Subject: Adjustable end-of-arm brackets for take-out robots

We build take-out cells for injection moulders. Our fitters need a set of three adjustable brackets to bolt to the robot's frame and aim at each new moulding: a suction cup that air advances onto the part, a sprue gripper, and a sprung suction cup. We need 800 sets a year.

The main cup carries 0.7 kg, often on a grained surface. It should advance at least 8 mm and press with at least 25 N. The small cup carries 0.24 kg, gives way by at least 8 mm and presses with no more than 5 N. The gripper carries 0.2 kg, takes sprues 4 to 8 mm thick, and closes with at least 20 N from each jaw at the middle of its gripping faces. The robot adds up to 1 g to gravity in any direction. Mouldings arrive at up to 80 °C.

The frame is slotted profile. Two brackets take M6 frame screws and the third takes M5. Each bracket must shift 40 mm on its screws, turn right round, tilt through 150 degrees and adjust 20 mm in height, all with hexagon keys. Once tightened, it must stay put. Our other grippers have a round shank, 10 mm in diameter and 15 mm long. Yours must have the same, so that they interchange.

The robot supplies air at 6 bar, with peaks of 8, and a vacuum 0.6 bar below atmosphere. Hoses are 4 mm bore and all ports are M5. There is one air line for the main cup's advance and one for the gripper. When either is let off, the cup must draw back or the gripper open by itself.

With a tool aimed any way, no bracket may stand more than 240 mm above the frame. The three together may weigh 800 g at most, because every gram comes off the robot's payload.

---

**What the robot's stops do to the tools**

Gravity plus 1 g makes 2 g, so the main cup sees 0.7 × 19.6 = 13.7 N, the small cup 4.7 N and the gripper 3.9 N. These loads are small, but they act far from the frame. The real task is to hold an aim that a fitter sets by hand.

The main cup's lip is 35 mm across inside. At 0.6 bar that gives 962 mm² × 0.06 = 58 N, or 4.2 times the load in a straight pull. The small cup's 19.4 mm lip gives 296 × 0.06 = 18 N, or 3.8 times. Both are silicone bellows, which suits 80 °C parts. The main cup also gets a 3 mm closed-cell silicone sponge face to seal on grain. The sponge is a ring, open as wide as the lip. With a small hole, the vacuum would first have to draw the sponge back and spread out to the lip.

**Aiming, and staying aimed**

A ball joint would set every angle with one screw. But a 20 mm ball on a 10 mm neck, held in a socket that reaches its equator, tilts only 60° each way. That is 120° against the 150° asked, and loosening it loses every angle at once. I separate the movements instead: a slotted slide on the frame, a round post in a split clamp for height and turn, and a hinge at the top for tilt.

Posts A and C are 20 mm and post B is 12 mm, all in 6061-T6. Take the main cup about 180 mm above its clamp. On a 12 mm post it would sway 13.7 × 180³ / (3 × 69,000 × 1,018) = 0.38 mm at each stop, and on 20 mm about 0.05 mm. The gripper's load, 138 mm up, sways a 12 mm post by only 3.9 × 138³ / (3 × 69,000 × 1,018) = 0.05 mm. Each shank is 0.04 mm under its bore, so the clamp has little to close before it grips.

Slides A and B are 24 × 12 mm bar with two 6.5 mm slots for M6. Slide C has 5.5 mm slots for M5, and its clamp is cranked 23° from them. A single-screw movement is 55.5 mm on A and B, and 48 mm on C.

Hinges A and B are forks. One M5 screw, threaded in the post's far ear, closes two ears on the swivel's flat lug. At 4 N m the screw pulls about 4 / (0.2 × 0.005) = 4,000 N. Closing the lug's 0.05 mm of play takes up to 900 N of that. The other 3,100 N, on two faces with friction of 0.2 at a mean radius of 5 mm, holds 6.2 N m. The main cup at full reach is 90 mm from its pivot and asks 1.2 N m, plus a little for the tool's own weight. The cylinder's push, 41 mm off the pivot, asks up to 2.4 N m at 8 bar. With its thread in the lug, the screw could be worked loose by a hard knock. Here its head and thread both stay with the post, so a knock cannot unscrew it.

Hinge C has a cap instead of a fork. The cap's spigot runs in a ring on the post, and two screws, 10 mm apart, squeeze the ring between cap and holder. The cap turns with the holder, so a knock cannot unscrew either one.

**The advancing cup**

A double-acting cylinder needs a second hose and stays where it is when air is lost. I use a single-acting one with a return spring. With a 12 mm bore, 6 bar gives 68 N. About 7 N goes in seal drag and 33 N in the spring at full stroke, which leaves 28 N. A 10 mm bore gives 47 N and would leave 7 N, too little.

The spring's rate is 0.91 N/mm, and it holds 24 N when drawn in. The cup and its load pull 0.74 × 19.6 = 14.5 N at 2 g, and seal drag adds 7 N, so, pulling straight, they come fully home. A spring that held 18.7 N would keep them there, but could stop about 3 mm short on the way. The stroke is 10 mm, between the bore's floor and the cap.

The rod is 6 mm stainless in a PTFE-lined bush. Its weakest section is the 3.8 mm relief behind the cup's thread: 13.7 N × 53.7 mm / 5.4 mm³ = 136 MPa, roughly half the yield of 303. But the relief's corners are sharp and every stop loads it again, so its fatigue life is to be worked out before release, and it may need a radius. The cylinder hangs from a bent 2.5 mm steel bracket. A side load 63 mm ahead of its plate gives 870 / 25 = 35 MPa there. Slots in the bracket add 6 mm of fine setting.

**The gripper**

Two opposed pistons push the jaws' tails apart, so one air line closes both jaws. An 11 mm bore gives 57 N, or 51 N after drag. At the tail, 17.7 mm from the pin, that makes 903 N mm. The opening spring takes back 45 × 6.2 = 280 N mm. At the pads' middle, 27 mm out, 623 / 27 = 23 N remains. A 10 mm bore would give about 17 N and fail.

The jaws open 15° each, which leaves 14.7 mm between the pads' middles. On an 8 mm sprue each face still leans about 8°, so the grip relies on friction above 0.15. Ribbed silicone pads supply that, and teeth behind them take thick runners. The pistons are acetal with 0.15 mm of play. Warming by 60 °C takes 11 × 0.00011 × 60 = 0.07 mm of it.

The opening spring is the tight spot. With the jaws nearly open it puts only about 8 N on a piston that drags 6 N, so these seals must stay greased.

**The sprung cup**

A ground steel rod slides in two bushes, one at each end of a threaded guide. The spring's rate is 0.21 N/mm, and it gives 2.0 N at rest and 4.2 N after 10 mm. The holder's pinch screw squeezes the guide slightly oval, by an estimated 0.03 to 0.07 mm, so I grind the rod to 5.88 mm in a 6 mm bush. The price is that the lip can rock about 0.3 mm each way, which a bellows forgives. A hard stop that drives the load inward also overcomes the soft spring, and the cup then runs to its inner stop.

**Making and fitting**

At 800 sets a year, moulds for metal parts would stand idle most of the time. The aluminium and brass pieces come from bar on lathes and mills, and most of their outlines keep to bar sections. Clamps are slit last so that they stay stiff while being bored. The bracket is laser cut and bent. Cups and pads are compression moulded. Screws, pins, bushes, O-rings, the circlip and the hose barbs are bought.

Five M5 barbs take the hoses. Two sit opposite each other on the small cup's rod, so one vacuum line can run on to the main cup. The fitter leads hoses with slack for 10 mm of stroke.

The three tools are built on the bench, then hinged to their posts, and the posts go into the slides. When the brackets stand close together, slide B goes on last, because it blocks the key for clamp C. An empty clamp or fork must never be tightened. Cups and pads pull off by hand for replacement.

**Against the brief**

- Volume: met, with bar work and simple moulds.
- Frame screws and 40 mm shift: met, 48 mm at the least.
- Turn and tilt: met with the posts up. Both cups have at least 183° of tilt. The gripper's clamp holds it 19 mm from the hinge, whose pivot is 83.5 mm above the frame. With its wide side to the post, it tilts about 160° before the two touch; 15 mm from the hinge, it would meet the post's 14 mm head after about 125°. Tilted 150° over its own slide's slots, its jaws stay 83.5 − 62.5 = 21 mm above the frame, and the M6 heads on their washers reach 12 + 1.6 + 6 = 19.6 mm.
- Height: the cups have ample travel, at least 118 − 36 − 19.6 = 62 mm upright above the M6 heads, but the posts pass down through their slides, so the clamp ends must overhang the profile. The upright gripper drops 51 mm before its barb touches the slide, and the hose's bend uses part of that, so 20 mm with a hose on is to be tested.
- Hexagon keys: met for every setting. For the small cup's depth, the guide is turned by hand and gripped by the holder's pinch screw. A lock nut would need a spanner and add nothing.
- Staying put: met by calculation at hinges A and B, which hold 6.2 N m against 2.4 + 1.2 = 3.6 N m, and no hinge can be unscrewed by a knock. All clamps and hinges are to be tested, with dry faces.
- 240 mm: met, 219 mm for the main cup advanced and at its worst tilt.
- 800 g: about 735 g by estimate, to be weighed.
- Main cup: 10 mm and 28 N, met. 0.7 kg is to be tested, on smooth and grained faces. Sideways, friction of 0.5 gives 962 × 0.06 × 0.5 = 28.9 N against 13.7 N. A lip 25 mm across inside would give only 14.7 N, and that margin could drop a moulding on someone.
- Small cup: 10 mm, met. 0.24 kg is met by calculation: sideways, the same friction gives 296 × 0.06 × 0.5 = 8.9 N against 4.7 N. Its hold when a hard stop drives it to its inner stop is to be tested. It presses with 4.2 N, or 4.5 N pointing down with its own weight, met.
- Gripper: 23 N per jaw and 4 to 8 mm sprues, met. 0.2 kg is met if the pads' friction reaches 0.15 + 3.9 / 46 = 0.23, which silicone should give on a clean sprue.
- Shank, ports and hoses: met, with a shank of 9.96 × 15 mm, M5 ports and barbs for 4 mm hose.
- Air let off: the cup draws fully back with its load, even at 2 g, met by calculation for a load in line with the rod. The return spring holds 24 N drawn in, against 14.5 + 7 = 21.5 N, and leaves 61 − 33 = 28 N of push. Both sums bear up to 9 N of seal drag, so the drag is to be measured. Aimed aslant, the load also presses the rod on its bush, which neither sum counts, so the draw-back is to be tested that way too. The spring works hard, at 985 MPa at full stroke, so its life is to be tested. The gripper opens by calculation, with the thin margin above, to be tested.
- 8 bar: the 2 mm bore wall at the gripper's flat sides sees 0.8 × 5.5 / 2 = 2.2 MPa, where 6061-T6 yields at about 276, met.
- 80 °C: met by silicone, good to about 200 °C, at every soft contact. The sponge's glue line is to be tested.

I hold back release until the rod's fatigue life is worked out and the tests named here are passed.

design.py (build123d, millimetres) builds the pieces and their assembly, and ends with product, the parts list, where each made piece names the folder of its shop programs. Its other words: bodies: what moves as one, the first standing still; joins: how the copies of a body hold; joints: a tree, each at 0 in the pose drawn; after: joints that move first; holds_by: the pair that keeps a setting, or hand, or load; stops: copies that meet at the end of a range; followers: pushed along until they touch; springs: their two ends; order: each copy with the way it comes from, and how far; show: about six seconds of the product at work; stands: false if it is held, hung or bolted down; mounted: what a wall, door or bench holds; comes_out: pulls right out; part_of: the larger machine; in_place: wound, tied or threaded where it sits; yearly: how many are made in a year; spec: the ratings, loads, sizes and flows of such a product; turn: leaves its place by turning; drives: what moves each axis; tools: tool points with their payload. Part 1 of 2:

FILE: design.py
"""Three adjustable end-of-arm brackets for a take-out robot: A lifts with a cup on an air cylinder, B grips the sprue, C has a sprung cup."""

import math

from build123d import *


# ---- Threads and fits: pitch and clearance hole by diameter
PITCH = {3: 0.5, 4: 0.7, 5: 0.8, 6: 1, 12: 1}
CLEARANCE = {3: 3.4, 4: 4.5, 5: 5.5, 6: 6.6}
DRILL_POINT = 140
CLAMP_PLAY = 0.04  # off every shank that a split clamp holds
EDGE, FINE_EDGE = 0.5, 0.3  # chamfers of outlines, slots and bores, and of small pieces and holes
EDGE_RUN_OUT = 2.5  # a chamfer ends so far short of a wall
PORT = 5  # every air port is M5
LOCK_SCREW = 5  # every swivel is locked by M5, at 4 N m
PIVOT_HOLE = 5.2

# ---- Slides: the post stands on the origin, the slots run toward +x and take M6 (A, B) or M5 (C) frame screws
SLIDE_W, SLIDE_T = 24, 12
SLOT_W, SLOT_L, SLOT_PITCH = 6.5, 62, 12
SLIDE_A = dict(bore=20, nose=21, tail=81, slot=15, notch=10, ear=7.5, screw=6, screw_at=15.5, slit=1.2)
SLIDE_B = dict(bore=12, nose=17, tail=78, slot=11, notch=7.5, ear=5, screw=4, screw_at=12.5, slit=0.8)
SLIDE_C = dict(bore=20, nose=22, tail=76, slot=19.5, near=15, far=12, screw=4, screw_at=15.5, slit=1.5, slit_at=-1)
C_W, C_BOSS_T, C_TAIL_T, C_STEP = 29, 9.5, 6.5, 14
C_CRANK = 23  # angle between the clamp and the slots
C_SLOT_W, C_SLOT_L, C_SLOT_PITCH = 5.5, 53.5, 17.5
C_CORNER_R, C_NOSE_CHAMFER = 3, 1.5
C_KNEE_R = 15  # behind the post

# ---- Posts: lug gives the two faces along the pivot; the slot behind it makes a fork, with 0.05 of play for the swivel's lug
POST_A = dict(d=20, shank=101, head=22, floor=106, pivot=118, lug=(-11, -5), slot=11.05)
POST_B = dict(d=12, shank=73, head=14, floor=75.5, pivot=83.5, lug=(-7, -3.5), slot=6.05)
POST_C = dict(d=20, shank=101.5, head=25, floor=105.5, pivot=119, lug=(-10.5, -0.5))
POST_LEAD = 0.8
CENTRE_HOLE = 3  # in the foot of each post
C_HEAD_D, C_HEAD_FLAT_D, C_HEAD_CONE, C_HEAD_CHAMFER = 33, 26, 2.5, 1
RING_BORE = 18

# ---- Swivels: the pivot is the y axis, the arm points along +x, the tool along +z
BLOCK_H, BLOCK_LUG, BLOCK_BAR, BLOCK_L, BLOCK_CHAMFER = 14, 11, (13, 23), 43, 1
BLOCK_MID = POST_A["lug"][1] + BLOCK_LUG / 2
BRACKET_SCREW, BRACKET_PITCH = 5, 33
CLAMP = dict(h=15, back=8, front=-8, lug=POST_B["lug"][1], lug_t=6, step=7.5, end=33, bore_at=19, screw_at=27.5, slit=1.2)
CLAMP_CHAMFER = 2.5
HOLDER = dict(h=25, back=11.5, front=-13.5, lug=POST_C["lug"][1], step=13.5, end=39.5, bore_at=22, screw_at=34.5, slit=1.5)
HOLDER_CORNER_R = 5
HOLDER_MID = (HOLDER["back"] + HOLDER["front"]) / 2
CAP_D, CAP_T, CAP_CHAMFER, CAP_SCREW_PITCH = 24.5, 3, 0.8, 10
SPIGOT_D, SPIGOT_L = RING_BORE - 0.06, 9.5  # shorter than the ring, so that the screws squeeze the ring

# ---- Mini cylinder, single-acting, 12 x 10: z from its rear face
CYL_W, CYL_L, CYL_AT, CYL_REAR = 24, 45, 41, -34
CYL_SCREW, CYL_SCREW_PITCH, CYL_PORT_Z = 3, 18, 6
CYL_TAP, CYL_DRILL = 7, 9
CYL_BORE, CYL_FLOOR, CYL_STROKE = 12, 3, 10
CYL_SEAT_D, CYL_SEAT_Z = 15, 39
CYL_VENT_D, CYL_VENT_Z = 1.5, 32
CLIP_GROOVE_D, CLIP_GROOVE_W, CLIP_Z = 15.7, 1.1, 42.4  # DIN 472 15 x 1
GLAND_D, GLAND_L, GLAND_LIP, GLAND_HOLE = CYL_SEAT_D - 0.06, 3.3, 1.2, 6.4
GLAND_NOSE_D, GLAND_NOSE = 9, 2  # centres the spring and ends the stroke
BUSH_D, BUSH_OD, BUSH_L, BUSH_LEAD = 6, 8, 4, (0.6, 0.2)  # ISO 3547 wrapped bush in an H7 seat: one in the cylinder, two in the plunger
CORD, GROOVE_W, GROOVE_DEPTH = 1.5, 2, 1.25  # greased piston O-rings, squeezed by 13% once stretched
PISTON_PLAY = 0.08  # the hard anodising of the bore takes 0.025 of it
PISTON_FOOT_D, PISTON_FOOT, PISTON_HEAD, PISTON_GROOVE, PISTON_BOSS_D = 8, 3, 9.5, 6.3, 8.5
PISTON_SLOT_W, PISTON_SLOT = 1.5, 1.5  # for the screwdriver that tightens the piston on its rod, at 1 N m
PISTON_L = CYL_SEAT_Z - GLAND_NOSE - CYL_FLOOR - CYL_STROKE
PISTON_SOCKET = 5  # takes the rod at its full diameter, so that the stud bears no bending
PISTON_THREAD, PISTON_TAP, PISTON_DRILL = 4, 8.5, 11  # below the socket
ROD_D, ROD_L, ROD_STUD, ROD_THREAD, ROD_NOSE = BUSH_D - 0.03, 24, 7, 5, 11.5
ROD_FLATS, ROD_FLATS_L = 5, 3.5  # ahead of the bush; a spanner reaches them with the rod drawn out
RELIEF_W, RELIEF_DEPTH = 1.5, 0.6  # at the end of every turned thread
ROD_NUT_Z = 48
CYL_SPRING = dict(wire=1, outer=11.2, active_coils=10.5, free_length=53, fitted_length=CYL_SEAT_Z - CYL_FLOOR - PISTON_HEAD)  # 24 to 33 N draws the payload back, at 715 to 985 MPa

# ---- Cylinder bracket, in the swivel block's coordinates
BRACKET_T, BRACKET_R, BRACKET_W, BRACKET_WING, BRACKET_CORNER_R, BRACKET_HOLE = 2.5, 1.5, 46, (-9.5, 9), 1, 7
BRACKET_SLOT = (-4, 2)

# ---- Cup stem and the nipple that both cups share
HEX = 12
STEM_NOSE_D, STEM_NOSE, STEM_L, STEM_PORT_Z = 8, 2, 12.3, 7.8
STEM_TAP, STEM_DRILL, STEM_PORT_TAP, STEM_PORT_DRILL = 6.5, 8.5, 7.2, 9
NIPPLE_D, NIPPLE_NECK, NIPPLE_HEAD_D, NIPPLE_TIP_D, NIPPLE_HEAD, AIRWAY = 7, 5, 8.2, 6, 2.5, 3

# ---- Bellows cups: (radius, height, rounding) from the neck to the lip
CUP_BORE = NIPPLE_D - 0.3  # stretched over the nipple
LARGE_CUP_H, LARGE_CUP_D = 31.7, 40.5
LARGE_CUP_OUT = [(8.1, 0, 1), (8.1, 2.2, 0.6), (7.6, 2.8, 0), (7.6, 5.8, 1), (16, 12.9, 2.2), (9.5, 17.9, 0.8), (16.2, 22.9, 2.2), (10, 26.5, 0.6), (LARGE_CUP_D / 2, 31, 0), (LARGE_CUP_D / 2, LARGE_CUP_H, 0)]
LARGE_CUP_IN = [(5.2, NIPPLE_NECK, 0), (5.2, 5.6, 0), (13.9, 12.9, 1), (7.4, 17.9, 2), (14, 22.9, 1), (7.2, 26.6, 1.5), (17.5, 31.1, 0), (17.5, LARGE_CUP_H, 0)]
SMALL_CUP_H, SMALL_CUP_D = 25.5, 20.5
SMALL_CUP_OUT = [(7.5, 0, 0.5), (7.5, 1.4, 0.4), (7.1, 1.8, 0), (7.1, 7.2, 1), (11.5, 12, 1.7), (5.8, 15.3, 0.5), (11.6, 18.3, 1.4), (5.8, 21.3, 0.5), (SMALL_CUP_D / 2, 25, 0), (SMALL_CUP_D / 2, SMALL_CUP_H, 0)]
SMALL_CUP_IN = [(4.8, NIPPLE_NECK, 0), (4.8, 6.7, 1), (9.6, 11.8, 0.6), (3.6, 15.3, 1.4), (9.3, 18.3, 0.5), (4.1, 21.1, 1.2), (9.7, SMALL_CUP_H, 0)]
SPONGE_D, SPONGE_T, SPONGE_HOLE = 41.5, 3, 35

# ---- Sprue gripper, single-acting: z from its rear face, the jaws swing in x
GRIP_D, GRIP_T, GRIP_L, GRIP_DOME_R, GRIP_BLEND_R, GRIP_CHAMFER = 29.5, 15, 45.5, 22, 2, 1
SHANK_D, SHANK_L = 10, 15
MOUNT_D, MOUNT_PITCH, MOUNT_Z = 4.3, 16, 4.5
PIN_D, PIN_L, PIN_X, PIN_Z = 3, 14, 10, 31.5
PIN_SEAT, PIN_LEAD = PIN_D - 0.03, 0.3  # reamed for a press fit in aluminium
GRIP_MOUTH_D, GRIP_BORE_Z = 12, 14
GRIP_BORE, GRIP_WEB, GRIP_WEB_HOLE = 11, 1.5, 7  # each piston comes home on the web between the two bores, which centres the open jaws
GRIP_MOUTH_X, GRIP_LEAD, GRIP_LEAD_ANGLE = 10.1, 0.4, 30  # mouth and tail channel share one floor, so the O-ring has its lead-in all round
WAIST_X, WAIST_Z, WAIST_R = 9, 22, 3  # ahead of the bore the channel is deeper, for the jaw's waist
GRIP_TAP, GRIP_DRILL, GRIP_AIRWAY = 5.5, 8, 2.5
JAW_W, JAW_PLAY, JAW_SWING = 8, 0.2, 15
# The jaw is drawn shut, about its pin: x outward, z toward the tip
JAW_L, JAW_FACE, JAW_TIP, JAW_BACK, JAW_TAIL = 37.5, -8.4, 3.6, 6.5, 19.3
JAW_TAIL_IN, JAW_CAM_R = 3.7, 1.6  # the tail's rounded end rides on the piston
JAW_HEEL, JAW_HEEL_X, JAW_WAIST, JAW_TAIL_R, JAW_WAIST_R = 3.6, (-5, 1), 7.5, 1, 3  # the heel stops the shut jaw on the slot's floor
HEEL_LAND, HEEL_RELIEF = 1, 0.6  # only the heel's tip lands; nearer the pin it swings clear of the floor's corner
JAW_INNER_R = 2.1
JAW_PIN_HOLE = PIN_D + 0.05
TOOTH_X, TOOTH_TOP, TOOTH_PITCH, TOOTH_DEPTH, TOOTH_LEAN, TEETH = -9.7, 16, 2.2, 0.9, 7.5, 3
STUD_Z, STUD_PITCH, STUDS, STUD_SINK, STUD_UNDER = 19.5, 7.5, 3, 5, 0.8  # each stud ends just under the jaw's back
STUD_HOLE, STUD_NECK, STUD_LEAD = 4.2, 1.5, 0.4  # the thin floor that a stud's barb is pushed through
SEAT_D, SEAT_DEPTH, SEAT_X, SEAT_Z = 7, 1.2, 11.7, 37.5  # spring seats of the open jaws, which hold only the closed end coils; shut, they are in line, so the spring is straight under its highest load
NOTCH_ABOVE, NOTCH_BELOW, NOTCH_HEEL_Z = 4.7, 3.6, 1  # the working coils lie free in a notch under the teeth
SPRING_D = 6.8
SPRING_X = round(SEAT_X - SPRING_D / 2 * math.tan(math.radians(JAW_SWING)), 1)  # drawn straight, the spring meets the near edge of each leaning seat
SPRING_Z = round(SEAT_Z + SEAT_DEPTH * math.tan(math.radians(JAW_SWING)), 1)  # in the seats' mouths
JAW_SPRING = dict(wire=1.1, outer=SPRING_D, active_coils=14, free_length=28, fitted_length=2 * SPRING_X)  # fully seated, 24 to 45 N: 8 to 16 N on a piston whose seal drags 6 N
PAD_W, PAD_L, PAD_T, PAD_R, PAD_EDGE_R = 7.8, 20, 1.45, 1.2, 0.7
PAD_RIB, PAD_RIB_R, PAD_RIB_PITCH, PAD_RIBS = 0.15, 0.7, 1.3, 13
PAD_STUD_D = 4
PAD_BARB_D, PAD_BARB_LAND, PAD_BARB = 4.9, 0.3, 1.1  # close to the pad, where a thumb pushes it home; the stud's nose goes ahead freely
RAM_GROOVE = 1.2  # gripper pistons
RAM_PLAY = 0.15  # room for the acetal to grow beside a hot mould
SWING = math.radians(JAW_SWING)
RAM_FACE = PIN_X + (JAW_TAIL_IN + JAW_CAM_R) * math.cos(SWING) - (JAW_TAIL - JAW_CAM_R) * math.sin(SWING) - JAW_CAM_R  # where it touches the open jaw's tail
RAM_L, RAM_STROKE = RAM_FACE - GRIP_WEB / 2, PIN_X + JAW_TAIL_IN - RAM_FACE

# ---- Spring plunger: heights in the holder's coordinates
GUIDE_THREAD, GUIDE_HEX, GUIDE_HEAD, GUIDE_Z = 12, 16, 2, 16.5  # M12 x 1
GUIDE_L, GUIDE_LIP, GUIDE_HOLE = 24, 1.2, 6.4  # one bush lies against the lip, the other flush with the rear end
HEAD_Z, HEAD_L, HEAD_PORT_Z = 34, 11, 6
PLUNGER_PLAY = 0.12  # keeps the rod free when the holder's pinch screw squeezes the guide and its rear bush oval
PLUNGER_STROKE, COLLAR_D, PLUNGER_D, PLUNGER_THREAD, PLUNGER_STUD = 10, 7, BUSH_D - PLUNGER_PLAY, 4, 7.5
RUN_OUT_D, RUN_OUT_W = 5.6, 1  # for the grinding wheel, under the collar
PLUNGER_SPRING = dict(wire=0.5, outer=8.5, active_coils=5, free_length=25, fitted_length=HEAD_Z - GUIDE_Z - GUIDE_HEAD)  # 2 to 4.2 N
COLLAR_L = PLUNGER_SPRING["fitted_length"] - PLUNGER_STROKE
PLUNGER_L = HEAD_Z - GUIDE_Z + GUIDE_L

# ---- Bought parts: threads, knurls and inserts are plain
SOCKET_HEAD = {4: (7, 3), 5: (8.5, 4), 6: (10, 5)}  # ISO 4762: head, key
WASHER = {4: (4.3, 9, 0.8), 5: (5.3, 10, 1)}  # ISO 7089
CONICAL_WASHER = (5.1, 10.2, 1)  # NF E 25-511 M5, as drawn flat by its screw
NUT_HEX, NUT_T = 8, 4.7  # ISO 4032 M5
STOP_NUT_HEX, STOP_NUT_HEX_T, STOP_NUT_COLLAR, STOP_NUT_T = 7, 3.2, 6.6, 5  # ISO 10511 M4
SPRING_WASHER_D, SPRING_WASHER_T = 8.8, 1.6  # DIN 7980 M5
TRUSS_D, TRUSS_H, TRUSS_L = 6.9, 1.9, 8  # JIS B 1111 M3
BARB_HEX, BARB_HEX_H, BARB_L, BARB_D, BARB_ROOT, BARB_BORE = 7, 2.8, 8.5, 4.6, 3.6, 2.4
BARB_THREAD = 5  # five turns of it in the port
SEAL_D, SEAL_T = 8, 1  # hard fibre: each barb is tightened on it at 1 N m

# ---- The setting: each post's place, and the angles of slide, post and swivel
A_AT, A_SLIDE, A_TURN, A_TILT = (-65, 56), 7.5, 11, 35.5
B_AT, B_TURN, B_TILT, B_ROLL = (0, 0), -21, 40, 66
C_AT, C_SLIDE, C_TURN, C_TILT, C_ROLL = (43, 39.5), 7, 42, 34.5, -34
STEM_NUT_TURN, GUIDE_TURN = 30, -28
A_SWING, B_SWING, C_SWING = (-13.5, 188), (-2.5, 178.5), (-4.3, 179)  # above the horizontal, until swivel or tool meets its own post or slide
B_DROP = 51  # until the gripper's barb meets the slide

UP = (Align.CENTER, Align.CENTER, Align.MIN)
DOWN = (Align.CENTER, Align.CENTER, Align.MAX)


# ---- Shared features
def rounded(points):
    """A flat outline through (x, y) or (x, y, corner radius)."""
    with BuildSketch() as flat:
        Polygon(*[p[:2] for p in points], align=None)
        for x, y, radius in (p for p in points if len(p) == 3 and p[2]):
            fillet(flat.vertices().sort_by_distance((x, y, 0))[0], radius)
    face = flat.sketch.face()
    return face if face.normal_at().Z > 0 else -face


def section(points):
    """The half section (radius, z) of a round piece."""
    return Plane.XZ * rounded(points)


def across(y):
    """The plane at y that shows x to the right and z upward; it extrudes toward -y."""
    return Plane.XZ.offset(-y)


def drill(at, along, d, depth, point=False, lead=0, lead_angle=45):
    """Cuts a hole into the piece in hand, with the drill's point and a lead-in if asked."""
    tip = d / 2 / math.tan(math.radians(DRILL_POINT / 2)) if point else 0
    mouth = [(d / 2 + lead, 0), (d / 2, lead / math.tan(math.radians(lead_angle)))] if lead else [(d / 2, 0)]
    plane = Plane(at, z_dir=along)
    revolve(plane * section([(0, 0), *mouth, (d / 2, depth), (0, depth + tip)]), Axis(at, along), mode=Mode.SUBTRACT)


def tap_blind(at, along, d, thread, depth):
    drill(at, along, d, thread)
    drill(at, along, d - PITCH[d], depth, point=True)


def through_bore(x, y, z0, z1, d, lead=EDGE):
    drill((x, y, z1), (0, 0, -1), d, z1 - z0, lead=lead)
    drill((x, y, z0), (0, 0, 1), d, z1 - z0, lead=lead)


def pinch(x, z, screw, front, back, slit_at, slit, span, height):
    """A slit over span in x, and its screw along y: free in the front ear, tapped in the back one."""
    drill((x, front, z), (0, 1, 0), CLEARANCE[screw], slit_at - front)
    drill((x, front, z), (0, 1, 0), screw, back - front)
    with Locations((sum(span) / 2, slit_at, z)):
        Box(abs(span[1] - span[0]), slit, height, mode=Mode.SUBTRACT)


def hexagon(flats):
    """Its flats face +y and -y."""
    with BuildSketch() as flat:
        RegularPolygon(flats / 2, 6, major_radius=False)
    return flat.sketch


def corners(flats):
    """The radius over a hexagon's corners."""
    return round(flats / math.sqrt(3) + 0.05, 2)


def stud(d, root, tip):
    """Section of a male thread, from the shoulder at root to its tip: relief, thread, chamfer."""
    way, r = math.copysign(1, tip - root), d / 2
    return [(r - RELIEF_DEPTH, root), (r - RELIEF_DEPTH, root + way * RELIEF_W), (r, root + way * RELIEF_W), (r, tip - way * RELIEF_DEPTH), (r - RELIEF_DEPTH, tip)]


def nipple(z):
    """Section of the nipple that a cup is stretched over, from its root at z."""
    neck = z + NIPPLE_NECK
    return [(NIPPLE_D / 2, z), (NIPPLE_D / 2, neck), (NIPPLE_HEAD_D / 2, neck), (NIPPLE_HEAD_D / 2, neck + EDGE), (NIPPLE_TIP_D / 2, neck + NIPPLE_HEAD)]


def ring_groove(bore, r, z):
    floor = bore / 2 - GROOVE_DEPTH
    return [(r, z), (floor, z), (floor, z + GROOVE_W), (r, z + GROOVE_W)]


# ---- Slides
def slide_outline(size):
    return rounded([(-size["nose"], -SLIDE_W / 2), (size["tail"], -SLIDE_W / 2), (size["tail"], SLIDE_W / 2), (-size["nose"], SLIDE_W / 2)])


def slide_slots(start, length, width, pitch, turn=0):
    with BuildSketch() as slots:
        with Locations(Rot(0, 0, turn)):
            with Locations(*[(start + length / 2, side * pitch / 2) for side in (-1, 1)]):
                SlotOverall(length, width)
    return slots.sketch


def straight_slide(size):
    with BuildPart() as slide:
        extrude(slide_outline(size), SLIDE_T)
        extrude(slide_slots(size["slot"], SLOT_L, SLOT_W, SLOT_PITCH), SLIDE_T, mode=Mode.SUBTRACT)
        chamfer(slide.edges().group_by(Axis.Z)[-1], EDGE)
        through_bore(0, 0, 0, SLIDE_T, size["bore"])
        with Locations((-size["notch"], -size["ear"], 0)):  # the notch for the screw's head
            Box(size["nose"], SLIDE_W, SLIDE_T, align=(Align.MAX, Align.MAX, Align.MIN), mode=Mode.SUBTRACT)
        pinch(-size["screw_at"], SLIDE_T / 2, size["screw"], -size["ear"], SLIDE_W / 2, 0, size["slit"], (-size["nose"], 0), SLIDE_T)
    return slide.part


def make_slide_a():
    return straight_slide(SLIDE_A)


def make_slide_b():
    return straight_slide(SLIDE_B)


def on_tail(along, side):
    """A point of slide C's slotted tail, in the coordinates of its clamp."""
    return tuple(Vector(along, side).rotate(Axis.Z, C_CRANK))[:2]


def cranked_outline():
    size, crank = SLIDE_C, math.radians(C_CRANK)
    knee = lambda side, y: on_tail((y - side * math.cos(crank)) / math.sin(crank), side)
    return rounded([(-size["nose"], -size["near"]), knee(-C_W / 2, -size["near"]), (*on_tail(size["tail"], -C_W / 2), C_CORNER_R),
                    (*on_tail(size["tail"], C_W / 2), C_CORNER_R), (*knee(C_W / 2, size["far"]), C_KNEE_R), (-size["nose"], size["far"])])


def slide_c_tail():
    """The length of the tail whose top edges are chamfered."""
    with BuildPart() as tail:
        extrude(cranked_outline(), C_TAIL_T)
        chamfer(tail.edges().group_by(Axis.Z)[-1], EDGE)
        split(bisect_by=Plane((*on_tail(C_STEP + EDGE_RUN_OUT, 0), 0), z_dir=(*on_tail(1, 0), 0)))
    return tail.part


def make_slide_c():
    size = SLIDE_C
    with BuildPart() as slide:
        extrude(cranked_outline(), C_BOSS_T)
        chamfer(slide.edges().group_by(Axis.Z)[-1], EDGE)
        with Locations(Location((*on_tail(C_STEP, 0), C_TAIL_T), (0, 0, C_CRANK))):  # the tail is thinner than the clamp
            Box(size["tail"], 2 * C_W, C_BOSS_T, align=(Align.MIN, Align.CENTER, Align.MIN), mode=Mode.SUBTRACT)
        with Locations(Location((*on_tail(C_STEP + EDGE_RUN_OUT, 0), 0), (0, 0, C_CRANK))):
            Box(size["tail"], 2 * C_W, C_BOSS_T, align=(Align.MIN, Align.CENTER, Align.MIN), mode=Mode.SUBTRACT)
        add(slide_c_tail())
        extrude(across(0) * rounded([(-size["nose"], C_BOSS_T), (C_NOSE_CHAMFER - size["nose"], C_BOSS_T), (-size["nose"], C_BOSS_T - C_NOSE_CHAMFER)]), C_W, both=True, mode=Mode.SUBTRACT)
        extrude(slide_slots(size["slot"], C_SLOT_L, C_SLOT_W, C_SLOT_PITCH, C_CRANK), C_BOSS_T, mode=Mode.SUBTRACT)
        tail = slide.faces().filter_by(Plane.XY).sort_by(Axis.Z)[1]
        chamfer([edge for wire in tail.inner_wires() for edge in wire.edges()], EDGE)
        through_bore(0, 0, 0, C_BOSS_T, size["bore"])
        pinch(-size["screw_at"], C_BOSS_T / 2, size["screw"], -size["near"], size["far"], size["slit_at"], size["slit"], (-size["nose"], 0), C_BOSS_T)
    return slide.part


# ---- Posts
def post_section(size):
    r = (size["d"] - CLAMP_PLAY) / 2
    return [(r - POST_LEAD, 0), (r, POST_LEAD), (r, size["shank"])]


def post_lug(size):
    """The head seen along its pivot."""
    with BuildSketch() as lug:
        with Locations((0, size["pivot"])):
            Circle(size["head"] / 2)
            Rectangle(size["head"], size["pivot"] - size["shank"], align=(Align.CENTER, Align.MAX))
    return lug.sketch


def post_body(size):
    """Shank and head, with the head cut back to its lug or fork."""
    half = size["head"] / 2
    with BuildPart() as post:
        revolve(section([(0, CENTRE_HOLE / 2), (CENTRE_HOLE / 2, 0), *post_section(size), (0, size["shank"])]), Axis.Z)
        extrude(across(half) * post_lug(size), size["head"])
        for y, side in zip(size["lug"], (Align.MAX, Align.MIN)):
            with Locations((0, y, size["floor"])):
                Box(2 * size["head"], size.get("slot", size["head"]), 2 * size["head"], align=(Align.CENTER, side, Align.MIN), mode=Mode.SUBTRACT)
    return post.part


def lug_post(size):
    with BuildPart() as post:
        add(post_body(size))
        drill((0, size["lug"][0], size["pivot"]), (0, 1, 0), PIVOT_HOLE, size["lug"][1] - size["lug"][0])
        drill((0, size["lug"][0], size["pivot"]), (0, 1, 0), LOCK_SCREW, size["head"])  # the far ear is tapped
    return post.part


def make_post_a():
    return lug_post(POST_A)


def make_post_b():
    return lug_post(POST_B)


def make_post_c():
    size = POST_C
    foot, top, half = size["shank"], size["pivot"] + size["head"], size["head"] / 2
    with BuildPart() as post:
        add(post_body(size))
        revolve(section([(C_HEAD_FLAT_D / 2, foot), (C_HEAD_D, foot), (C_HEAD_D, top), (C_HEAD_D / 2, top), (C_HEAD_D / 2, foot + C_HEAD_CONE)]), Axis.Z, mode=Mode.SUBTRACT)  # turned corners
        for side in (-1, 1):
            corner = [(side * half, size["floor"]), (side * (half - C_HEAD_CHAMFER), size["floor"]), (side * half, size["floor"] - C_HEAD_CHAMFER)]
            extrude(across(half) * rounded(corner), half - size["lug"][1], mode=Mode.SUBTRACT)
        for y, way in zip(size["lug"], (1, -1)):
            drill((0, y, size["pivot"]), (0, way, 0), RING_BORE, size["lug"][1] - size["lug"][0], lead=EDGE)
    return post.part


# ---- Swivels
def arm_outline(height, end, corner_r=0, corner_chamfer=0):
    """A swivel seen along its pivot: round about the pivot, square at the far end."""
    with BuildSketch() as arm:
        Circle(height / 2)
        Rectangle(end, height, align=(Align.MIN, Align.CENTER))
        if corner_r:
            fillet(arm.vertices().group_by(Axis.X)[-1], corner_r)
        if corner_chamfer:
            chamfer(arm.vertices().group_by(Axis.X)[-1], corner_chamfer)
    return arm.sketch


def make_swivel_block():
    inner, outer = BLOCK_BAR
    with BuildPart() as block:
        with Locations((inner, BLOCK_MID, 0)):
            Box(outer - inner, BLOCK_L, BLOCK_H, align=(Align.MIN, Align.CENTER, Align.CENTER))
        chamfer(block.edges().filter_by(Axis.X), BLOCK_CHAMFER)
        extrude(across(BLOCK_MID + BLOCK_LUG / 2) * arm_outline(BLOCK_H, inner), BLOCK_LUG)
        with Locations(*[Location((0, BLOCK_MID - BLOCK_LUG / 2, side * BLOCK_H / 2), (45, 0, 0)) for side in (-1, 1)]):  # chamfers along the lug
            Box(inner - EDGE_RUN_OUT, EDGE * math.sqrt(2), EDGE * math.sqrt(2), align=(Align.MIN, Align.CENTER, Align.CENTER), mode=Mode.SUBTRACT)
        drill((0, BLOCK_MID - BLOCK_LUG / 2, 0), (0, 1, 0), PIVOT_HOLE, BLOCK_LUG)
        for side in (-1, 1):
            drill((outer, BLOCK_MID + side * BRACKET_PITCH / 2, 0), (-1, 0, 0), BRACKET_SCREW, outer - inner)
    return block.part


def split_arm(size, outline):
    """A lug and a block, still without its slit and pinch screw."""
    with BuildPart() as arm:
        extrude(across(size["back"]) * outline, size["back"] - size["front"])
        with Locations((size["step"], size["lug"], 0)):
            Box(2 * size["h"], size["h"], size["h"], align=(Align.MAX, Align.MAX, Align.CENTER), mode=Mode.SUBTRACT)
    return arm.part


def clamp_outline():
    return arm_outline(CLAMP["h"], CLAMP["end"], corner_chamfer=CLAMP_CHAMFER)


def make_swivel_clamp():
    size = CLAMP
    with BuildPart() as clamp:
        add(split_arm(size, clamp_outline()))
        with Locations((size["step"], size["lug"] + size["lug_t"], 0)):  # the lug fits between the post's ears
            Box(2 * size["h"], size["h"], size["h"], align=(Align.MAX, Align.MIN, Align.CENTER), mode=Mode.SUBTRACT)
        drill((size["bore_at"], 0, size["h"] / 2), (0, 0, -1), SHANK_D, size["h"], lead=EDGE)
        pinch(size["screw_at"], 0, LOCK_SCREW, size["front"], size["back"], 0, size["slit"], (size["bore_at"], size["end"]), size["h"])
        drill((0, size["lug"], 0), (0, 1, 0), PIVOT_HOLE, size["back"] - size["lug"])
    return clamp.part


def holder_outline():
    return arm_outline(HOLDER["h"], HOLDER["end"], corner_r=HOLDER_CORNER_R)


def make_plunger_holder():
    size = HOLDER
    with BuildPart() as holder:
        add(split_arm(size, holder_outline()))
        drill((size["bore_at"], HOLDER_MID, size["h"] / 2), (0, 0, -1), GUIDE_THREAD, size["h"])
        drill((size["screw_at"], size["back"], 0), (0, -1, 0), CLEARANCE[LOCK_SCREW], size["back"] - HOLDER_MID)
        drill((size["screw_at"], size["front"], 0), (0, 1, 0), LOCK_SCREW, size["back"] - size["front"], lead=FINE_EDGE)
        with Locations((size["bore_at"], HOLDER_MID, 0)):
            Box(size["end"], size["slit"], size["h"], align=(Align.MIN, Align.CENTER, Align.CENTER), mode=Mode.SUBTRACT)
        for side in (-1, 1):
            drill((side * CAP_SCREW_PITCH / 2, size["back"], 0), (0, -1, 0), PIVOT_HOLE, size["back"] - size["lug"])
    return holder.part


def cap_section():
    """From the outer face to the spigot's end; the flange bears on z = 0."""
    return [(CAP_D / 2 - CAP_CHAMFER, -CAP_T), (CAP_D / 2, CAP_CHAMFER - CAP_T), (CAP_D / 2, 0), (SPIGOT_D / 2, 0), (SPIGOT_D / 2, SPIGOT_L - EDGE), (SPIGOT_D / 2 - EDGE, SPIGOT_L)]


def make_swivel_cap():
    with BuildPart() as cap:
        revolve(section([(0, -CAP_T), *cap_section(), (0, SPIGOT_L)]), Axis.Z)
        for side in (-1, 1):
            drill((side * CAP_SCREW_PITCH / 2, 0, -CAP_T), (0, 0, 1), LOCK_SCREW, CAP_T + SPIGOT_L, lead=FINE_EDGE)
    return cap.part


# ---- Cylinder of unit A
def cylinder_screws():
    return [(i * CYL_SCREW_PITCH / 2, j * CYL_SCREW_PITCH / 2) for i, j in ((-1, -1), (1, -1), (1, 1), (-1, 1))]


def make_cylinder_bracket():
    back, under = BLOCK_BAR[1], CYL_REAR + CYL_L
    face, top, end = back + BRACKET_T, under + BRACKET_T, CYL_AT + CYL_W / 2
    low, high = BRACKET_WING
    with BuildPart() as bracket:
        angle = [(back, high), (face, high), (face, under, BRACKET_R), (end, under), (end, top), (back, top, BRACKET_R + BRACKET_T)]
        extrude(across(BLOCK_MID + CYL_W / 2) * rounded(angle), CYL_W)
        with BuildSketch(Plane.YZ.offset(back)):
            with Locations((BLOCK_MID, (low + high) / 2)):
                RectangleRounded(BRACKET_W, high - low, BRACKET_CORNER_R)
            with Locations(*[(BLOCK_MID + side * BRACKET_PITCH / 2, sum(BRACKET_SLOT) / 2) for side in (-1, 1)]):
                SlotCenterToCenter(BRACKET_SLOT[1] - BRACKET_SLOT[0], CLEARANCE[BRACKET_SCREW], rotation=90, mode=Mode.SUBTRACT)
        extrude(amount=BRACKET_T)
        drill((CYL_AT, BLOCK_MID, top), (0, 0, -1), BRACKET_HOLE, BRACKET_T)
        for x, y in cylinder_screws():
            drill((CYL_AT + x, BLOCK_MID + y, top), (0, 0, -1), CLEARANCE[CYL_SCREW], BRACKET_T)
    return bracket.part


def make_cylinder_body():
    down = (0, 0, -1)
    with BuildPart() as body:
        Box(CYL_W, CYL_W, CYL_L, align=UP)
        drill((0, 0, CYL_L), down, CYL_SEAT_D, CYL_L - CYL_SEAT_Z, lead=EDGE)
        drill((0, 0, CYL_SEAT_Z), down, CYL_BORE, CYL_SEAT_Z - CYL_FLOOR, lead=EDGE)
        drill((0, 0, CLIP_Z), (0, 0, 1), CLIP_GROOVE_D, CLIP_GROOVE_W)
        for x, y in cylinder_screws():
            tap_blind((x, y, CYL_L), down, CYL_SCREW, CYL_TAP, CYL_DRILL)
        drill((0, -CYL_W / 2, CYL_PORT_Z), (0, 1, 0), PORT, CYL_W / 2)
        drill((0, CYL_W / 2, CYL_VENT_Z), (0, -1, 0), CYL_VENT_D, CYL_W / 2)  # the spring's room breathes here
    return body.part


def gland_section():
    r = GLAND_D / 2
    return [(GLAND_NOSE_D / 2 - FINE_EDGE, -GLAND_NOSE), (GLAND_NOSE_D / 2, FINE_EDGE - GLAND_NOSE), (GLAND_NOSE_D / 2, 0), (r - EDGE, 0), (r, EDGE), (r, GLAND_L)]


def make_cylinder_cap():
    with BuildPart() as cap:
        revolve(section([(GLAND_HOLE / 2, -GLAND_NOSE), *gland_section(), (GLAND_HOLE / 2, GLAND_L)]), Axis.Z)
        drill((0, 0, GLAND_L), (0, 0, -1), BUSH_OD, GLAND_L + GLAND_NOSE - GLAND_LIP, lead=EDGE)
    return cap.part


def piston_section():
    """The foot keeps the port open; the boss guides the spring and ends the stroke on the cap."""
    r = (CYL_BORE - PISTON_PLAY) / 2
    return [(PISTON_FOOT_D / 2, 0), (PISTON_FOOT_D / 2, PISTON_FOOT), (r - EDGE, PISTON_FOOT), (r, PISTON_FOOT + EDGE), *ring_groove(CYL_BORE, r, PISTON_GROOVE),
            (r, PISTON_HEAD), (PISTON_BOSS_D / 2, PISTON_HEAD), (PISTON_BOSS_D / 2, PISTON_L)]


def make_cylinder_piston():
    with BuildPart() as piston:
        revolve(section([(0, 0), *piston_section(), (0, PISTON_L)]), Axis.Z)
        drill((0, 0, PISTON_L), (0, 0, -1), BUSH_D, PISTON_SOCKET, lead=FINE_EDGE)
        tap_blind((0, 0, PISTON_L - PISTON_SOCKET), (0, 0, -1), PISTON_THREAD, PISTON_TAP, PISTON_DRILL)
        Box(CYL_BORE, PISTON_SLOT_W, PISTON_SLOT, align=UP, mode=Mode.SUBTRACT)
    return piston.part


def rod_section():
    return [*stud(PISTON_THREAD, 0, -ROD_STUD)[::-1], (ROD_D / 2 - FINE_EDGE, 0), (ROD_D / 2, FINE_EDGE), (ROD_D / 2, ROD_L - EDGE), (ROD_D / 2 - EDGE, ROD_L), *stud(ROD_THREAD, ROD_L, ROD_L + ROD_NOSE)]


def make_piston_rod():
    with BuildPart() as rod:
        revolve(section([(0, -ROD_STUD), *rod_section(), (0, ROD_L + ROD_NOSE)]), Axis.Z)
        with Locations(*[(0, side * (ROD_FLATS + ROD_D) / 2, ROD_L) for side in (-1, 1)]):
            Box(ROD_D, ROD_D, ROD_FLATS_L, align=DOWN, mode=Mode.SUBTRACT)
    return rod.part


def coil(size):
    with BuildPart() as spring:
        Cylinder(size["outer"] / 2, size["fitted_length"], align=UP)
        Hole(size["outer"] / 2 - size["wire"])
    return spring.part


def make_cylinder_spring():
    return coil(CYL_SPRING)


def stem_section():
    return [(STEM_NOSE_D / 2, 0), (corners(HEX), STEM_NOSE), (corners(HEX), STEM_L), *nipple(STEM_L)]


def make_cup_stem():
    top = STEM_L + NIPPLE_NECK + NIPPLE_HEAD
    with BuildPart() as stem:
        revolve(section([(0, 0), *stem_section(), (0, top)]), Axis.Z)
        extrude(hexagon(HEX), top, mode=Mode.INTERSECT)
        tap_blind((0, 0, 0), (0, 0, 1), ROD_THREAD, STEM_TAP, STEM_DRILL)
        drill((0, 0, top), (0, 0, -1), AIRWAY, top)
        tap_blind((0, -HEX / 2, STEM_PORT_Z), (0, 1, 0), PORT, STEM_PORT_TAP, STEM_PORT_DRILL)
    return stem.part


def bellows(outside, inside):
    with BuildPart() as cup:
        revolve(section([(CUP_BORE / 2, 0), *outside, *inside[::-1], (CUP_BORE / 2, NIPPLE_NECK)]), Axis.Z)
    return cup.part


def make_large_cup():
    return bellows(LARGE_CUP_OUT, LARGE_CUP_IN)


def make_small_cup():
    return bellows(SMALL_CUP_OUT, SMALL_CUP_IN)


def make_sponge_face():
    with BuildPart() as sponge:
        Cylinder(SPONGE_D / 2, SPONGE_T, align=UP)
        Hole(SPONGE_HOLE / 2)
    return sponge.part


# ---- Gripper of unit B
DOME_ANGLE = math.asin((GRIP_D / 2 - GRIP_BLEND_R) / (GRIP_DOME_R - GRIP_BLEND_R))
DOME_END = (GRIP_DOME_R * math.sin(DOME_ANGLE), GRIP_L - GRIP_DOME_R * (1 - math.cos(DOME_ANGLE)))
SIDE_END = (GRIP_D / 2, DOME_END[1] - GRIP_BLEND_R * math.cos(DOME_ANGLE))
SLOT_FLOOR = PIN_Z - JAW_HEEL


def shank_section():
    r = (SHANK_D - CLAMP_PLAY) / 2
    return [(r - EDGE, -SHANK_L), (r, EDGE - SHANK_L), (r, 0), (GRIP_D / 2 - GRIP_CHAMFER, 0), (GRIP_D / 2, GRIP_CHAMFER)]


def make_gripper_body():
    slot = JAW_W + JAW_PLAY
    with BuildPart() as body:
        with BuildSketch(Plane.XZ):
            with BuildLine():
                Polyline((0, GRIP_L), (0, -SHANK_L), *shank_section(), SIDE_END)
                RadiusArc(SIDE_END, DOME_END, -GRIP_BLEND_R)
                RadiusArc(DOME_END, (0, GRIP_L), -GRIP_DOME_R)
            make_face()
        revolve(axis=Axis.Z)
        Box(2 * GRIP_D, GRIP_T, 4 * GRIP_L, mode=Mode.INTERSECT)
        with Locations((0, 0, SLOT_FLOOR)):
            Box(2 * GRIP_D, slot, GRIP_L, align=UP, mode=Mode.SUBTRACT)
        for side in (-1, 1):
            with Locations((side * (GRIP_MOUTH_X + GRIP_D / 2), 0, GRIP_BORE_Z)):  # the channel for the jaw's tail
                Box(GRIP_D, slot, GRIP_L, align=UP, mode=Mode.SUBTRACT)
            with BuildSketch(Plane.YZ.offset(side * WAIST_X)):
                with Locations((0, WAIST_Z)):
                    RectangleRounded(slot, GRIP_L, WAIST_R, align=(Align.CENTER, Align.MIN))
            extrude(amount=side * GRIP_D, mode=Mode.SUBTRACT)
            drill((side * GRIP_MOUTH_X, 0, GRIP_BORE_Z), (side, 0, 0), GRIP_MOUTH_D, GRIP_D)
            drill((side * GRIP_MOUTH_X, 0, GRIP_BORE_Z), (-side, 0, 0), GRIP_BORE, GRIP_MOUTH_X - GRIP_WEB / 2, lead=GRIP_LEAD, lead_angle=GRIP_LEAD_ANGLE)
            drill((side * PIN_X, -GRIP_T / 2, PIN_Z), (0, 1, 0), PIN_SEAT, GRIP_T, lead=PIN_LEAD)
            drill((side * MOUNT_PITCH / 2, -GRIP_T / 2, MOUNT_Z), (0, 1, 0), MOUNT_D, GRIP_T, lead=FINE_EDGE)
        drill((-GRIP_WEB / 2, 0, GRIP_BORE_Z), (1, 0, 0), GRIP_WEB_HOLE, GRIP_WEB)
        tap_blind((0, 0, -SHANK_L), (0, 0, 1), PORT, GRIP_TAP, GRIP_DRILL)
        drill((0, 0, -SHANK_L), (0, 0, 1), GRIP_AIRWAY, SHANK_L + GRIP_BORE_Z)
    return body.part


def jaw_seat():
    """The middle of the spring seat's floor, and the way out of it."""
    return Vector(SEAT_X - PIN_X, 0, SEAT_Z - PIN_Z).rotate(Axis.Y, -JAW_SWING), Vector(-1, 0, 0)


def jaw_notch():
    """The two inner corners of the spring's notch, whose floor is square to the seat."""
    seat, _ = jaw_seat()
    ends = [seat + Vector(-SEAT_DEPTH, 0, z) for z in (NOTCH_ABOVE, -NOTCH_BELOW)]
    return [(end.X, end.Z, JAW_INNER_R) for end in ends]


def jaw_outline():
    """The back slopes by the swing, so that the open jaws stand parallel outside."""
    rise, lowest = JAW_FACE - TOOTH_X, TOOTH_TOP - (TEETH - 1) * TOOTH_PITCH - EDGE
    knee = JAW_L - (JAW_BACK - JAW_FACE - JAW_TIP) / math.tan(SWING)
    return rounded([(JAW_FACE + JAW_TIP, JAW_L, EDGE), (JAW_FACE, JAW_L), (JAW_FACE, TOOTH_TOP + rise, JAW_INNER_R), (TOOTH_X, TOOTH_TOP), (TOOTH_X, lowest),
                    *jaw_notch(), (JAW_HEEL_X[0], NOTCH_HEEL_Z, JAW_INNER_R), (JAW_HEEL_X[0], -JAW_HEEL), (JAW_HEEL_X[0] + HEEL_LAND, -JAW_HEEL), (JAW_HEEL_X[1], HEEL_RELIEF - JAW_HEEL, JAW_WAIST_R),
                    (JAW_TAIL_IN, -JAW_WAIST, JAW_WAIST_R), (JAW_TAIL_IN, -JAW_TAIL, JAW_CAM_R), (JAW_BACK, -JAW_TAIL, JAW_TAIL_R), (JAW_BACK, knee)])


def stud_heights():
    return [STUD_Z + k * STUD_PITCH for k in range(STUDS)]


def tooth_roots():
    return [(TOOTH_X + TOOTH_DEPTH, TOOTH_TOP - (k + 0.6) * TOOTH_PITCH) for k in range(TEETH - 1)]


def make_jaw():
    with BuildPart() as jaw:
        extrude(across(JAW_W / 2) * jaw_outline(), JAW_W)
        chamfer(jaw.faces().filter_by(Plane.XZ).edges(), FINE_EDGE)
        with Locations(*[Location((x, 0, z), (0, -45 - TOOTH_LEAN, 0)) for x, z in tooth_roots()]):  # saw teeth for thick runners
            Box(TOOTH_PITCH, JAW_W, TOOTH_PITCH, align=(Align.MAX, Align.CENTER, Align.MIN), mode=Mode.SUBTRACT)
        drill((0, -JAW_W / 2, 0), (0, 1, 0), JAW_PIN_HOLE, JAW_W)
        for z in stud_heights():
            drill((JAW_FACE, 0, z), (1, 0, 0), STUD_HOLE, STUD_NECK, lead=STUD_LEAD)
            drill((JAW_FACE, 0, z), (-1, 0, 0), STUD_HOLE + 2 * STUD_LEAD, JAW_FACE - TOOTH_X)  # the lead-in runs out in the top tooth's root
            drill((JAW_FACE + STUD_NECK, 0, z), (1, 0, 0), STUD_SINK, JAW_BACK - JAW_FACE)
        drill(*jaw_seat(), SEAT_D, PIN_X)
    return jaw.part


def make_jaw_pad():
    """Its back lies on z = 0, its studs point up, its length runs along x."""
    with BuildPart() as pad:
        with BuildSketch():
            RectangleRounded(PAD_L, PAD_W, PAD_R)
        extrude(amount=-PAD_T)
        fillet(pad.edges().group_by(Axis.Z)[0], PAD_EDGE_R)
        with BuildSketch(Plane.XZ):
            with Locations((0, PAD_RIB_R - PAD_T - PAD_RIB)):
                with GridLocations(PAD_RIB_PITCH, 0, PAD_RIBS, 1):
                    Circle(PAD_RIB_R)
        extrude(amount=PAD_W / 2 - PAD_R, both=True)
        r, barb = PAD_STUD_D / 2, PAD_BARB_D / 2
        for z in stud_heights():
            x, nose = stud_heights()[1] - z, JAW_TIP + (JAW_L - z) * math.tan(SWING) - STUD_UNDER
            outline = [(0, 0), (r, 0), (r, STUD_NECK), (barb, STUD_NECK), (barb, STUD_NECK + PAD_BARB_LAND), (r, STUD_NECK + PAD_BARB), (r, nose, EDGE), (0, nose)]
            revolve(Pos(x, 0, 0) * section(outline), Axis((x, 0, 0), (0, 0, 1)))
    return pad.part


def ram_section():
    """It rests on the web with its face at z = 0; its O-ring stays between the airway and the lead-in."""
    r = (GRIP_BORE - RAM_PLAY) / 2
    return [(r - FINE_EDGE, 0), (r, FINE_EDGE), *ring_groove(GRIP_BORE, r, RAM_GROOVE), (r, RAM_L - FINE_EDGE), (r - FINE_EDGE, RAM_L)]


def make_gripper_piston():
    with BuildPart() as piston:
        revolve(section([(0, 0), *ram_section(), (0, RAM_L)]), Axis.Z)
    return piston.part


def make_jaw_spring():
    return coil(JAW_SPRING)


# ---- Plunger of unit C
def collar_section():
    """The collar under the head ends the stroke before the spring is solid."""
    return [(COLLAR_D / 2, -COLLAR_L), (COLLAR_D / 2, 0), (HEX / 2, 0), (corners(HEX), EDGE)]


def plunger_section():
    """The head stands on z = 0."""
    r, run_out = PLUNGER_D / 2, -COLLAR_L - RUN_OUT_W
    return [*stud(PLUNGER_THREAD, -PLUNGER_L, -PLUNGER_L - PLUNGER_STUD)[::-1], (r - FINE_EDGE, -PLUNGER_L), (r, FINE_EDGE - PLUNGER_L),
            (r, run_out), (RUN_OUT_D / 2, run_out), (RUN_OUT_D / 2, -COLLAR_L), *collar_section(), (corners(HEX), HEAD_L), *nipple(HEAD_L)]


def make_plunger_rod():
    foot, top = -PLUNGER_L - PLUNGER_STUD, HEAD_L + NIPPLE_NECK + NIPPLE_HEAD
    with BuildPart() as rod:
        revolve(section([(0, foot), *plunger_section(), (0, top)]), Axis.Z)
        extrude(hexagon(HEX), -foot, both=True, mode=Mode.INTERSECT)
        drill((0, -HEX / 2, HEAD_PORT_Z), (0, 1, 0), PORT, HEX)
        drill((0, 0, top), (0, 0, -1), AIRWAY, top - HEAD_PORT_Z)
    return rod.part


def guide_section():
    return [*stud(GUIDE_THREAD, 0, -GUIDE_L)[::-1], (corners(GUIDE_HEX), 0), (corners(GUIDE_HEX), GUIDE_HEAD - 0.7), (GUIDE_HEX / 2 - 0.1, GUIDE_HEAD)]


def make_plunger_guide():
    with BuildPart() as guide:
        revolve(section([(0, -GUIDE_L), *guide_section(), (0, GUIDE_HEAD)]), Axis.Z)
        extrude(hexagon(GUIDE_HEX), GUIDE_L, both=True, mode=Mode.INTERSECT)
        Hole(GUIDE_HOLE / 2)
        drill((0, 0, -GUIDE_L), (0, 0, 1), BUSH_OD, GUIDE_L + GUIDE_HEAD - GUIDE_LIP, lead=FINE_EDGE)
    return guide.part


def make_plunger_spring():
    return coil(PLUNGER_SPRING)


# ---- Bought parts
def make_socket_screw(d, length):
    head, key = SOCKET_HEAD[d]
    with BuildPart() as screw:
        revolve(section([(0, -length), (d / 2 - EDGE, -length), (d / 2, EDGE - length), (d / 2, 0), (head / 2, 0), (head / 2, 0.9 * d), (0.45 * head, d), (0, d)]), Axis.Z)
        extrude(Pos(0, 0, d) * hexagon(key), -0.55 * d, mode=Mode.SUBTRACT)
    return screw.part


def make_truss_screw():
    r, rim = CYL_SCREW / 2, 0.3
    with BuildPart() as screw:
        with BuildSketch(Plane.XZ):
            with BuildLine():
                Polyline((0, TRUSS_H), (0, -TRUSS_L), (r - rim, -TRUSS_L), (r, rim - TRUSS_L), (r, 0), (TRUSS_D / 2, 0), (TRUSS_D / 2, rim))
                TangentArc((0, TRUSS_H), (TRUSS_D / 2, rim), tangent=(1, 0))
            make_face()
        revolve(axis=Axis.Z)
        for turn in (0, 90):  # the cross recess
            extrude(Rot(0, 0, turn) * section([(-1.7, TRUSS_H), (-0.5, rim), (0.5, rim), (1.7, TRUSS_H)]), 0.35, both=True, mode=Mode.SUBTRACT)
    return screw.part


def make_ring(bore, outside, thickness):
    with BuildPart() as ring:
        Cylinder(outside / 2, thickness, align=UP)
        Hole(bore / 2)
    return ring.part


def make_spring_washer():
    with BuildPart() as washer:
        Cylinder(SPRING_WASHER_D / 2, SPRING_WASHER_T, align=UP)
        Hole(SPRING_WASHER_D / 2 - SPRING_WASHER_T)
        with Locations(Location((SPRING_WASHER_D / 2, 0, SPRING_WASHER_T / 2), (30, 0, 0))):  # the slanting split
            Box(SPRING_WASHER_D / 2, 0.3, 4 * SPRING_WASHER_T, mode=Mode.SUBTRACT)
    return washer.part


def make_nut(d, flats, thickness):
    with BuildPart() as nut:
        revolve(section([(d / 2, 0), (flats / 2 - 0.05, 0), (corners(flats), EDGE), (corners(flats), thickness - EDGE), (flats / 2 - 0.05, thickness), (d / 2, thickness)]), Axis.Z)
        extrude(hexagon(flats), thickness, mode=Mode.INTERSECT)
    return nut.part


def make_stop_nut():
    r, collar = PLUNGER_THREAD / 2, STOP_NUT_COLLAR / 2
    with BuildPart() as nut:
        add(make_nut(PLUNGER_THREAD, STOP_NUT_HEX, STOP_NUT_HEX_T))
        revolve(section([(r, STOP_NUT_HEX_T), (collar, STOP_NUT_HEX_T), (collar, STOP_NUT_T, EDGE), (r, STOP_NUT_T)]), Axis.Z)  # holds the nylon ring
    return nut.part


def make_hose_barb():
    """Its hexagon bears on z = 0."""
    neck, half = BARB_HEX_H + 0.8, (BARB_L - 0.8) / 2
    barbs = [p for z in (neck, neck + half) for p in ((BARB_ROOT / 2, z), (BARB_D / 2, z), (BARB_D / 2, z + half / 3))]
    with BuildPart() as barb:
        revolve(section([(BARB_BORE / 2, -BARB_THREAD), (PORT / 2 - EDGE, -BARB_THREAD), (PORT / 2, EDGE - BARB_THREAD), (PORT / 2, 0), (corners(BARB_HEX), 0), (corners(BARB_HEX), BARB_HEX_H - 0.4),
                         (BARB_HEX / 2 - 0.1, BARB_HEX_H), (BARB_ROOT / 2, BARB_HEX_H), *barbs, (BARB_ROOT / 2, BARB_HEX_H + BARB_L), (BARB_BORE / 2, BARB_HEX_H + BARB_L)]), Axis.Z)
        extrude(hexagon(BARB_HEX), 2 * BARB_L, both=True, mode=Mode.INTERSECT)
    return barb.part


def make_o_ring(cylinder_bore):
    with BuildPart() as ring:
        Torus((cylinder_bore - CORD) / 2, CORD / 2)
    return ring.part


def make_jaw_pin():
    with BuildPart() as pin:
        Cylinder(PIN_D / 2, PIN_L, align=UP)
        chamfer(pin.edges().filter_by(GeomType.CIRCLE), 0.3)
    return pin.part


def make_rod_bush():
    r, (long, deep) = BUSH_OD / 2, BUSH_LEAD
    with BuildPart() as bush:
        revolve(section([(BUSH_D / 2, 0), (r - deep, 0), (r, long), (r, BUSH_L - long), (r - deep, BUSH_L), (BUSH_D / 2, BUSH_L)]), Axis.Z)
    return bush.part

def make_circlip():
    """DIN 472 15 x 1, sprung into its groove."""
    outer, lug, back, eye, gap = CLIP_GROOVE_D / 2, 3.7, 2, 1.7, 4.2
    reach, aside = outer - lug + eye, gap / 2 + eye
    turn = math.asin(aside / reach)
    with BuildPart() as ring:
        with BuildSketch() as flat:
            Circle(outer + back)
            with Locations((0, -0.2 * back)):
                Circle(outer - 0.8 * back, mode=Mode.SUBTRACT)
            with Locations(Rot(0, 0, math.degrees(turn))):
                with Locations((-gap / 4, -outer)):
                    Rectangle(2 * eye + gap / 2, 2 * lug)
            mirror(about=Plane.YZ)
            Circle(outer, mode=Mode.INTERSECT)
            Rectangle(gap, 2 * outer, align=(Align.CENTER, Align.MAX), mode=Mode.SUBTRACT)
            fillet(flat.vertices(), 0.2 * back)
            with Locations(*[(side * aside, -reach * math.cos(turn)) for side in (-1, 1)]):
                Circle(eye / 2, mode=Mode.SUBTRACT)
        extrude(amount=1)
    return ring.part


# ---- Places
def upright(at, turn):
    return Location((*at, 0), (0, 0, turn))


def facing(frame, at, way):
    """A place at a point of a frame, with its z along way."""
    return frame * Location(Plane(at, z_dir=way))


FRONT, BACK = (0, -1, 0), (0, 1, 0)
SLIDE_A_AT, SLIDE_B_AT, SLIDE_C_AT = upright(A_AT, A_SLIDE), upright(B_AT, 0), upright(C_AT, C_SLIDE)
POST_A_AT, POST_B_AT, POST_C_AT = upright(A_AT, A_TURN), upright(B_AT, B_TURN), upright(C_AT, C_TURN)
SWIVEL_A = POST_A_AT * Location((0, 0, POST_A["pivot"]), (0, -A_TILT, 0))
SWIVEL_B = POST_B_AT * Location((0, 0, POST_B["pivot"]), (0, -B_TILT, 0))
SWIVEL_C = POST_C_AT * Location((0, 0, POST_C["pivot"]), (0, -C_TILT, 0))
CYLINDER = SWIVEL_A * Pos(CYL_AT, BLOCK_MID, CYL_REAR)
STEM = CYLINDER * Pos(0, 0, ROD_NUT_Z + NUT_T)
GRIPPER = SWIVEL_B * Location((CLAMP["bore_at"], 0, CLAMP["h"] / 2), (0, 0, B_ROLL))
HALVES = [GRIPPER, GRIPPER * Rot(0, 0, 180)]
JAWS = [half * Location((PIN_X, 0, PIN_Z), (0, JAW_SWING, 0)) for half in HALVES]
RAMS = [facing(half, (GRIP_WEB / 2, 0, GRIP_BORE_Z), (1, 0, 0)) for half in HALVES]
GUIDE = SWIVEL_C * Pos(HOLDER["bore_at"], HOLDER_MID, 0)
PLUNGER = GUIDE * Location((0, 0, HEAD_Z), (0, 0, C_ROLL + 90))
BUSHES = [CYLINDER * Pos(0, 0, CYL_SEAT_Z - GLAND_NOSE + GLAND_LIP), *(GUIDE * Pos(0, 0, GUIDE_Z + z) for z in (GUIDE_HEAD - GUIDE_LIP - BUSH_L, -GUIDE_L))]
PLUNGER_END = facing(PLUNGER, (0, 0, -PLUNGER_L), (0, 0, -1))
PORTS = [facing(CYLINDER, (0, -CYL_W / 2, CYL_PORT_Z), FRONT), facing(STEM, (0, -HEX / 2, STEM_PORT_Z), FRONT), facing(GRIPPER, (0, 0, -SHANK_L), (0, 0, -1)),
         facing(PLUNGER, (0, -HEX / 2, HEAD_PORT_Z), FRONT), facing(PLUNGER, (0, HEX / 2, HEAD_PORT_Z), BACK)]
# The faces that washers and screw heads lie on
PIVOT_A = facing(SWIVEL_A, (0, POST_A["lug"][0], 0), FRONT)
BRACKET_SEATS = [facing(SWIVEL_A, (BLOCK_BAR[1] + BRACKET_T, BLOCK_MID + side * BRACKET_PITCH / 2, 0), (1, 0, 0)) for side in (-1, 1)]
B_SEATS = [facing(SWIVEL_B, (0, POST_B["lug"][0], 0), FRONT), facing(SWIVEL_B, (CLAMP["screw_at"], CLAMP["front"], 0), FRONT)]
CAP_SEATS = [facing(SWIVEL_C, (side * CAP_SCREW_PITCH / 2, HOLDER["back"], 0), BACK) for side in (-1, 1)]
HOLDER_SEAT = facing(SWIVEL_C, (HOLDER["screw_at"], HOLDER["back"], 0), BACK)
SLIDE_C_SEAT = facing(SLIDE_C_AT, (-SLIDE_C["screw_at"], -SLIDE_C["near"], C_BOSS_T / 2), FRONT)
ON_WASHER, ON_CONICAL, ON_SPRING_WASHER = Pos(0, 0, WASHER[5][2]), Pos(0, 0, CONICAL_WASHER[2]), Pos(0, 0, SPRING_WASHER_T)

if __name__ == "__main__":
    jaw, pad, ram, pin, ram_ring = make_jaw(), make_jaw_pad(), make_gripper_piston(), make_jaw_pin(), make_o_ring(GRIP_BORE)
    barb, seal, truss, bush = make_hose_barb(), make_ring(PORT, SEAL_D, SEAL_T), make_truss_screw(), make_rod_bush()
    washer, spring_washer, conical_washer = make_ring(*WASHER[4]), make_spring_washer(), make_ring(*CONICAL_WASHER)
    m5x12, m5x16, m5x22 = (make_socket_screw(LOCK_SCREW, length) for length in (12, 16, 22))
    assembly = Compound(children=[
        SLIDE_A_AT * make_slide_a(),  # Slide A-1
        facing(SLIDE_A_AT, (-SLIDE_A["screw_at"], -SLIDE_A["ear"], SLIDE_T / 2), FRONT) * make_socket_screw(6, 16),  # Clamp screw A-1
        POST_A_AT * make_post_a(),  # Post A-1
        SWIVEL_A * make_swivel_block(),  # Swivel block-1
        PIVOT_A * make_ring(*WASHER[5]),  # Washer M5-1
        SWIVEL_A * make_cylinder_bracket(),  # Cylinder bracket-1
        *[seat * ON_CONICAL * m5x12 for seat in BRACKET_SEATS],  # Bracket screw
        CYLINDER * make_cylinder_body(),  # Cylinder body-1
        *[CYLINDER * Pos(x, y, CYL_L + BRACKET_T) * truss for x, y in cylinder_screws()],  # Cylinder screw
        CYLINDER * Pos(0, 0, CYL_SEAT_Z) * make_cylinder_cap(),  # Cylinder cap-1
        *[place * bush for place in BUSHES],  # Rod bush
        CYLINDER * Pos(0, 0, CLIP_Z) * make_circlip(),  # Circlip-1
        CYLINDER * Pos(0, 0, CYL_FLOOR) * make_cylinder_piston(),  # Cylinder piston-1
        CYLINDER * Pos(0, 0, CYL_FLOOR + PISTON_GROOVE + GROOVE_W / 2) * make_o_ring(CYL_BORE),  # Cylinder O-ring-1
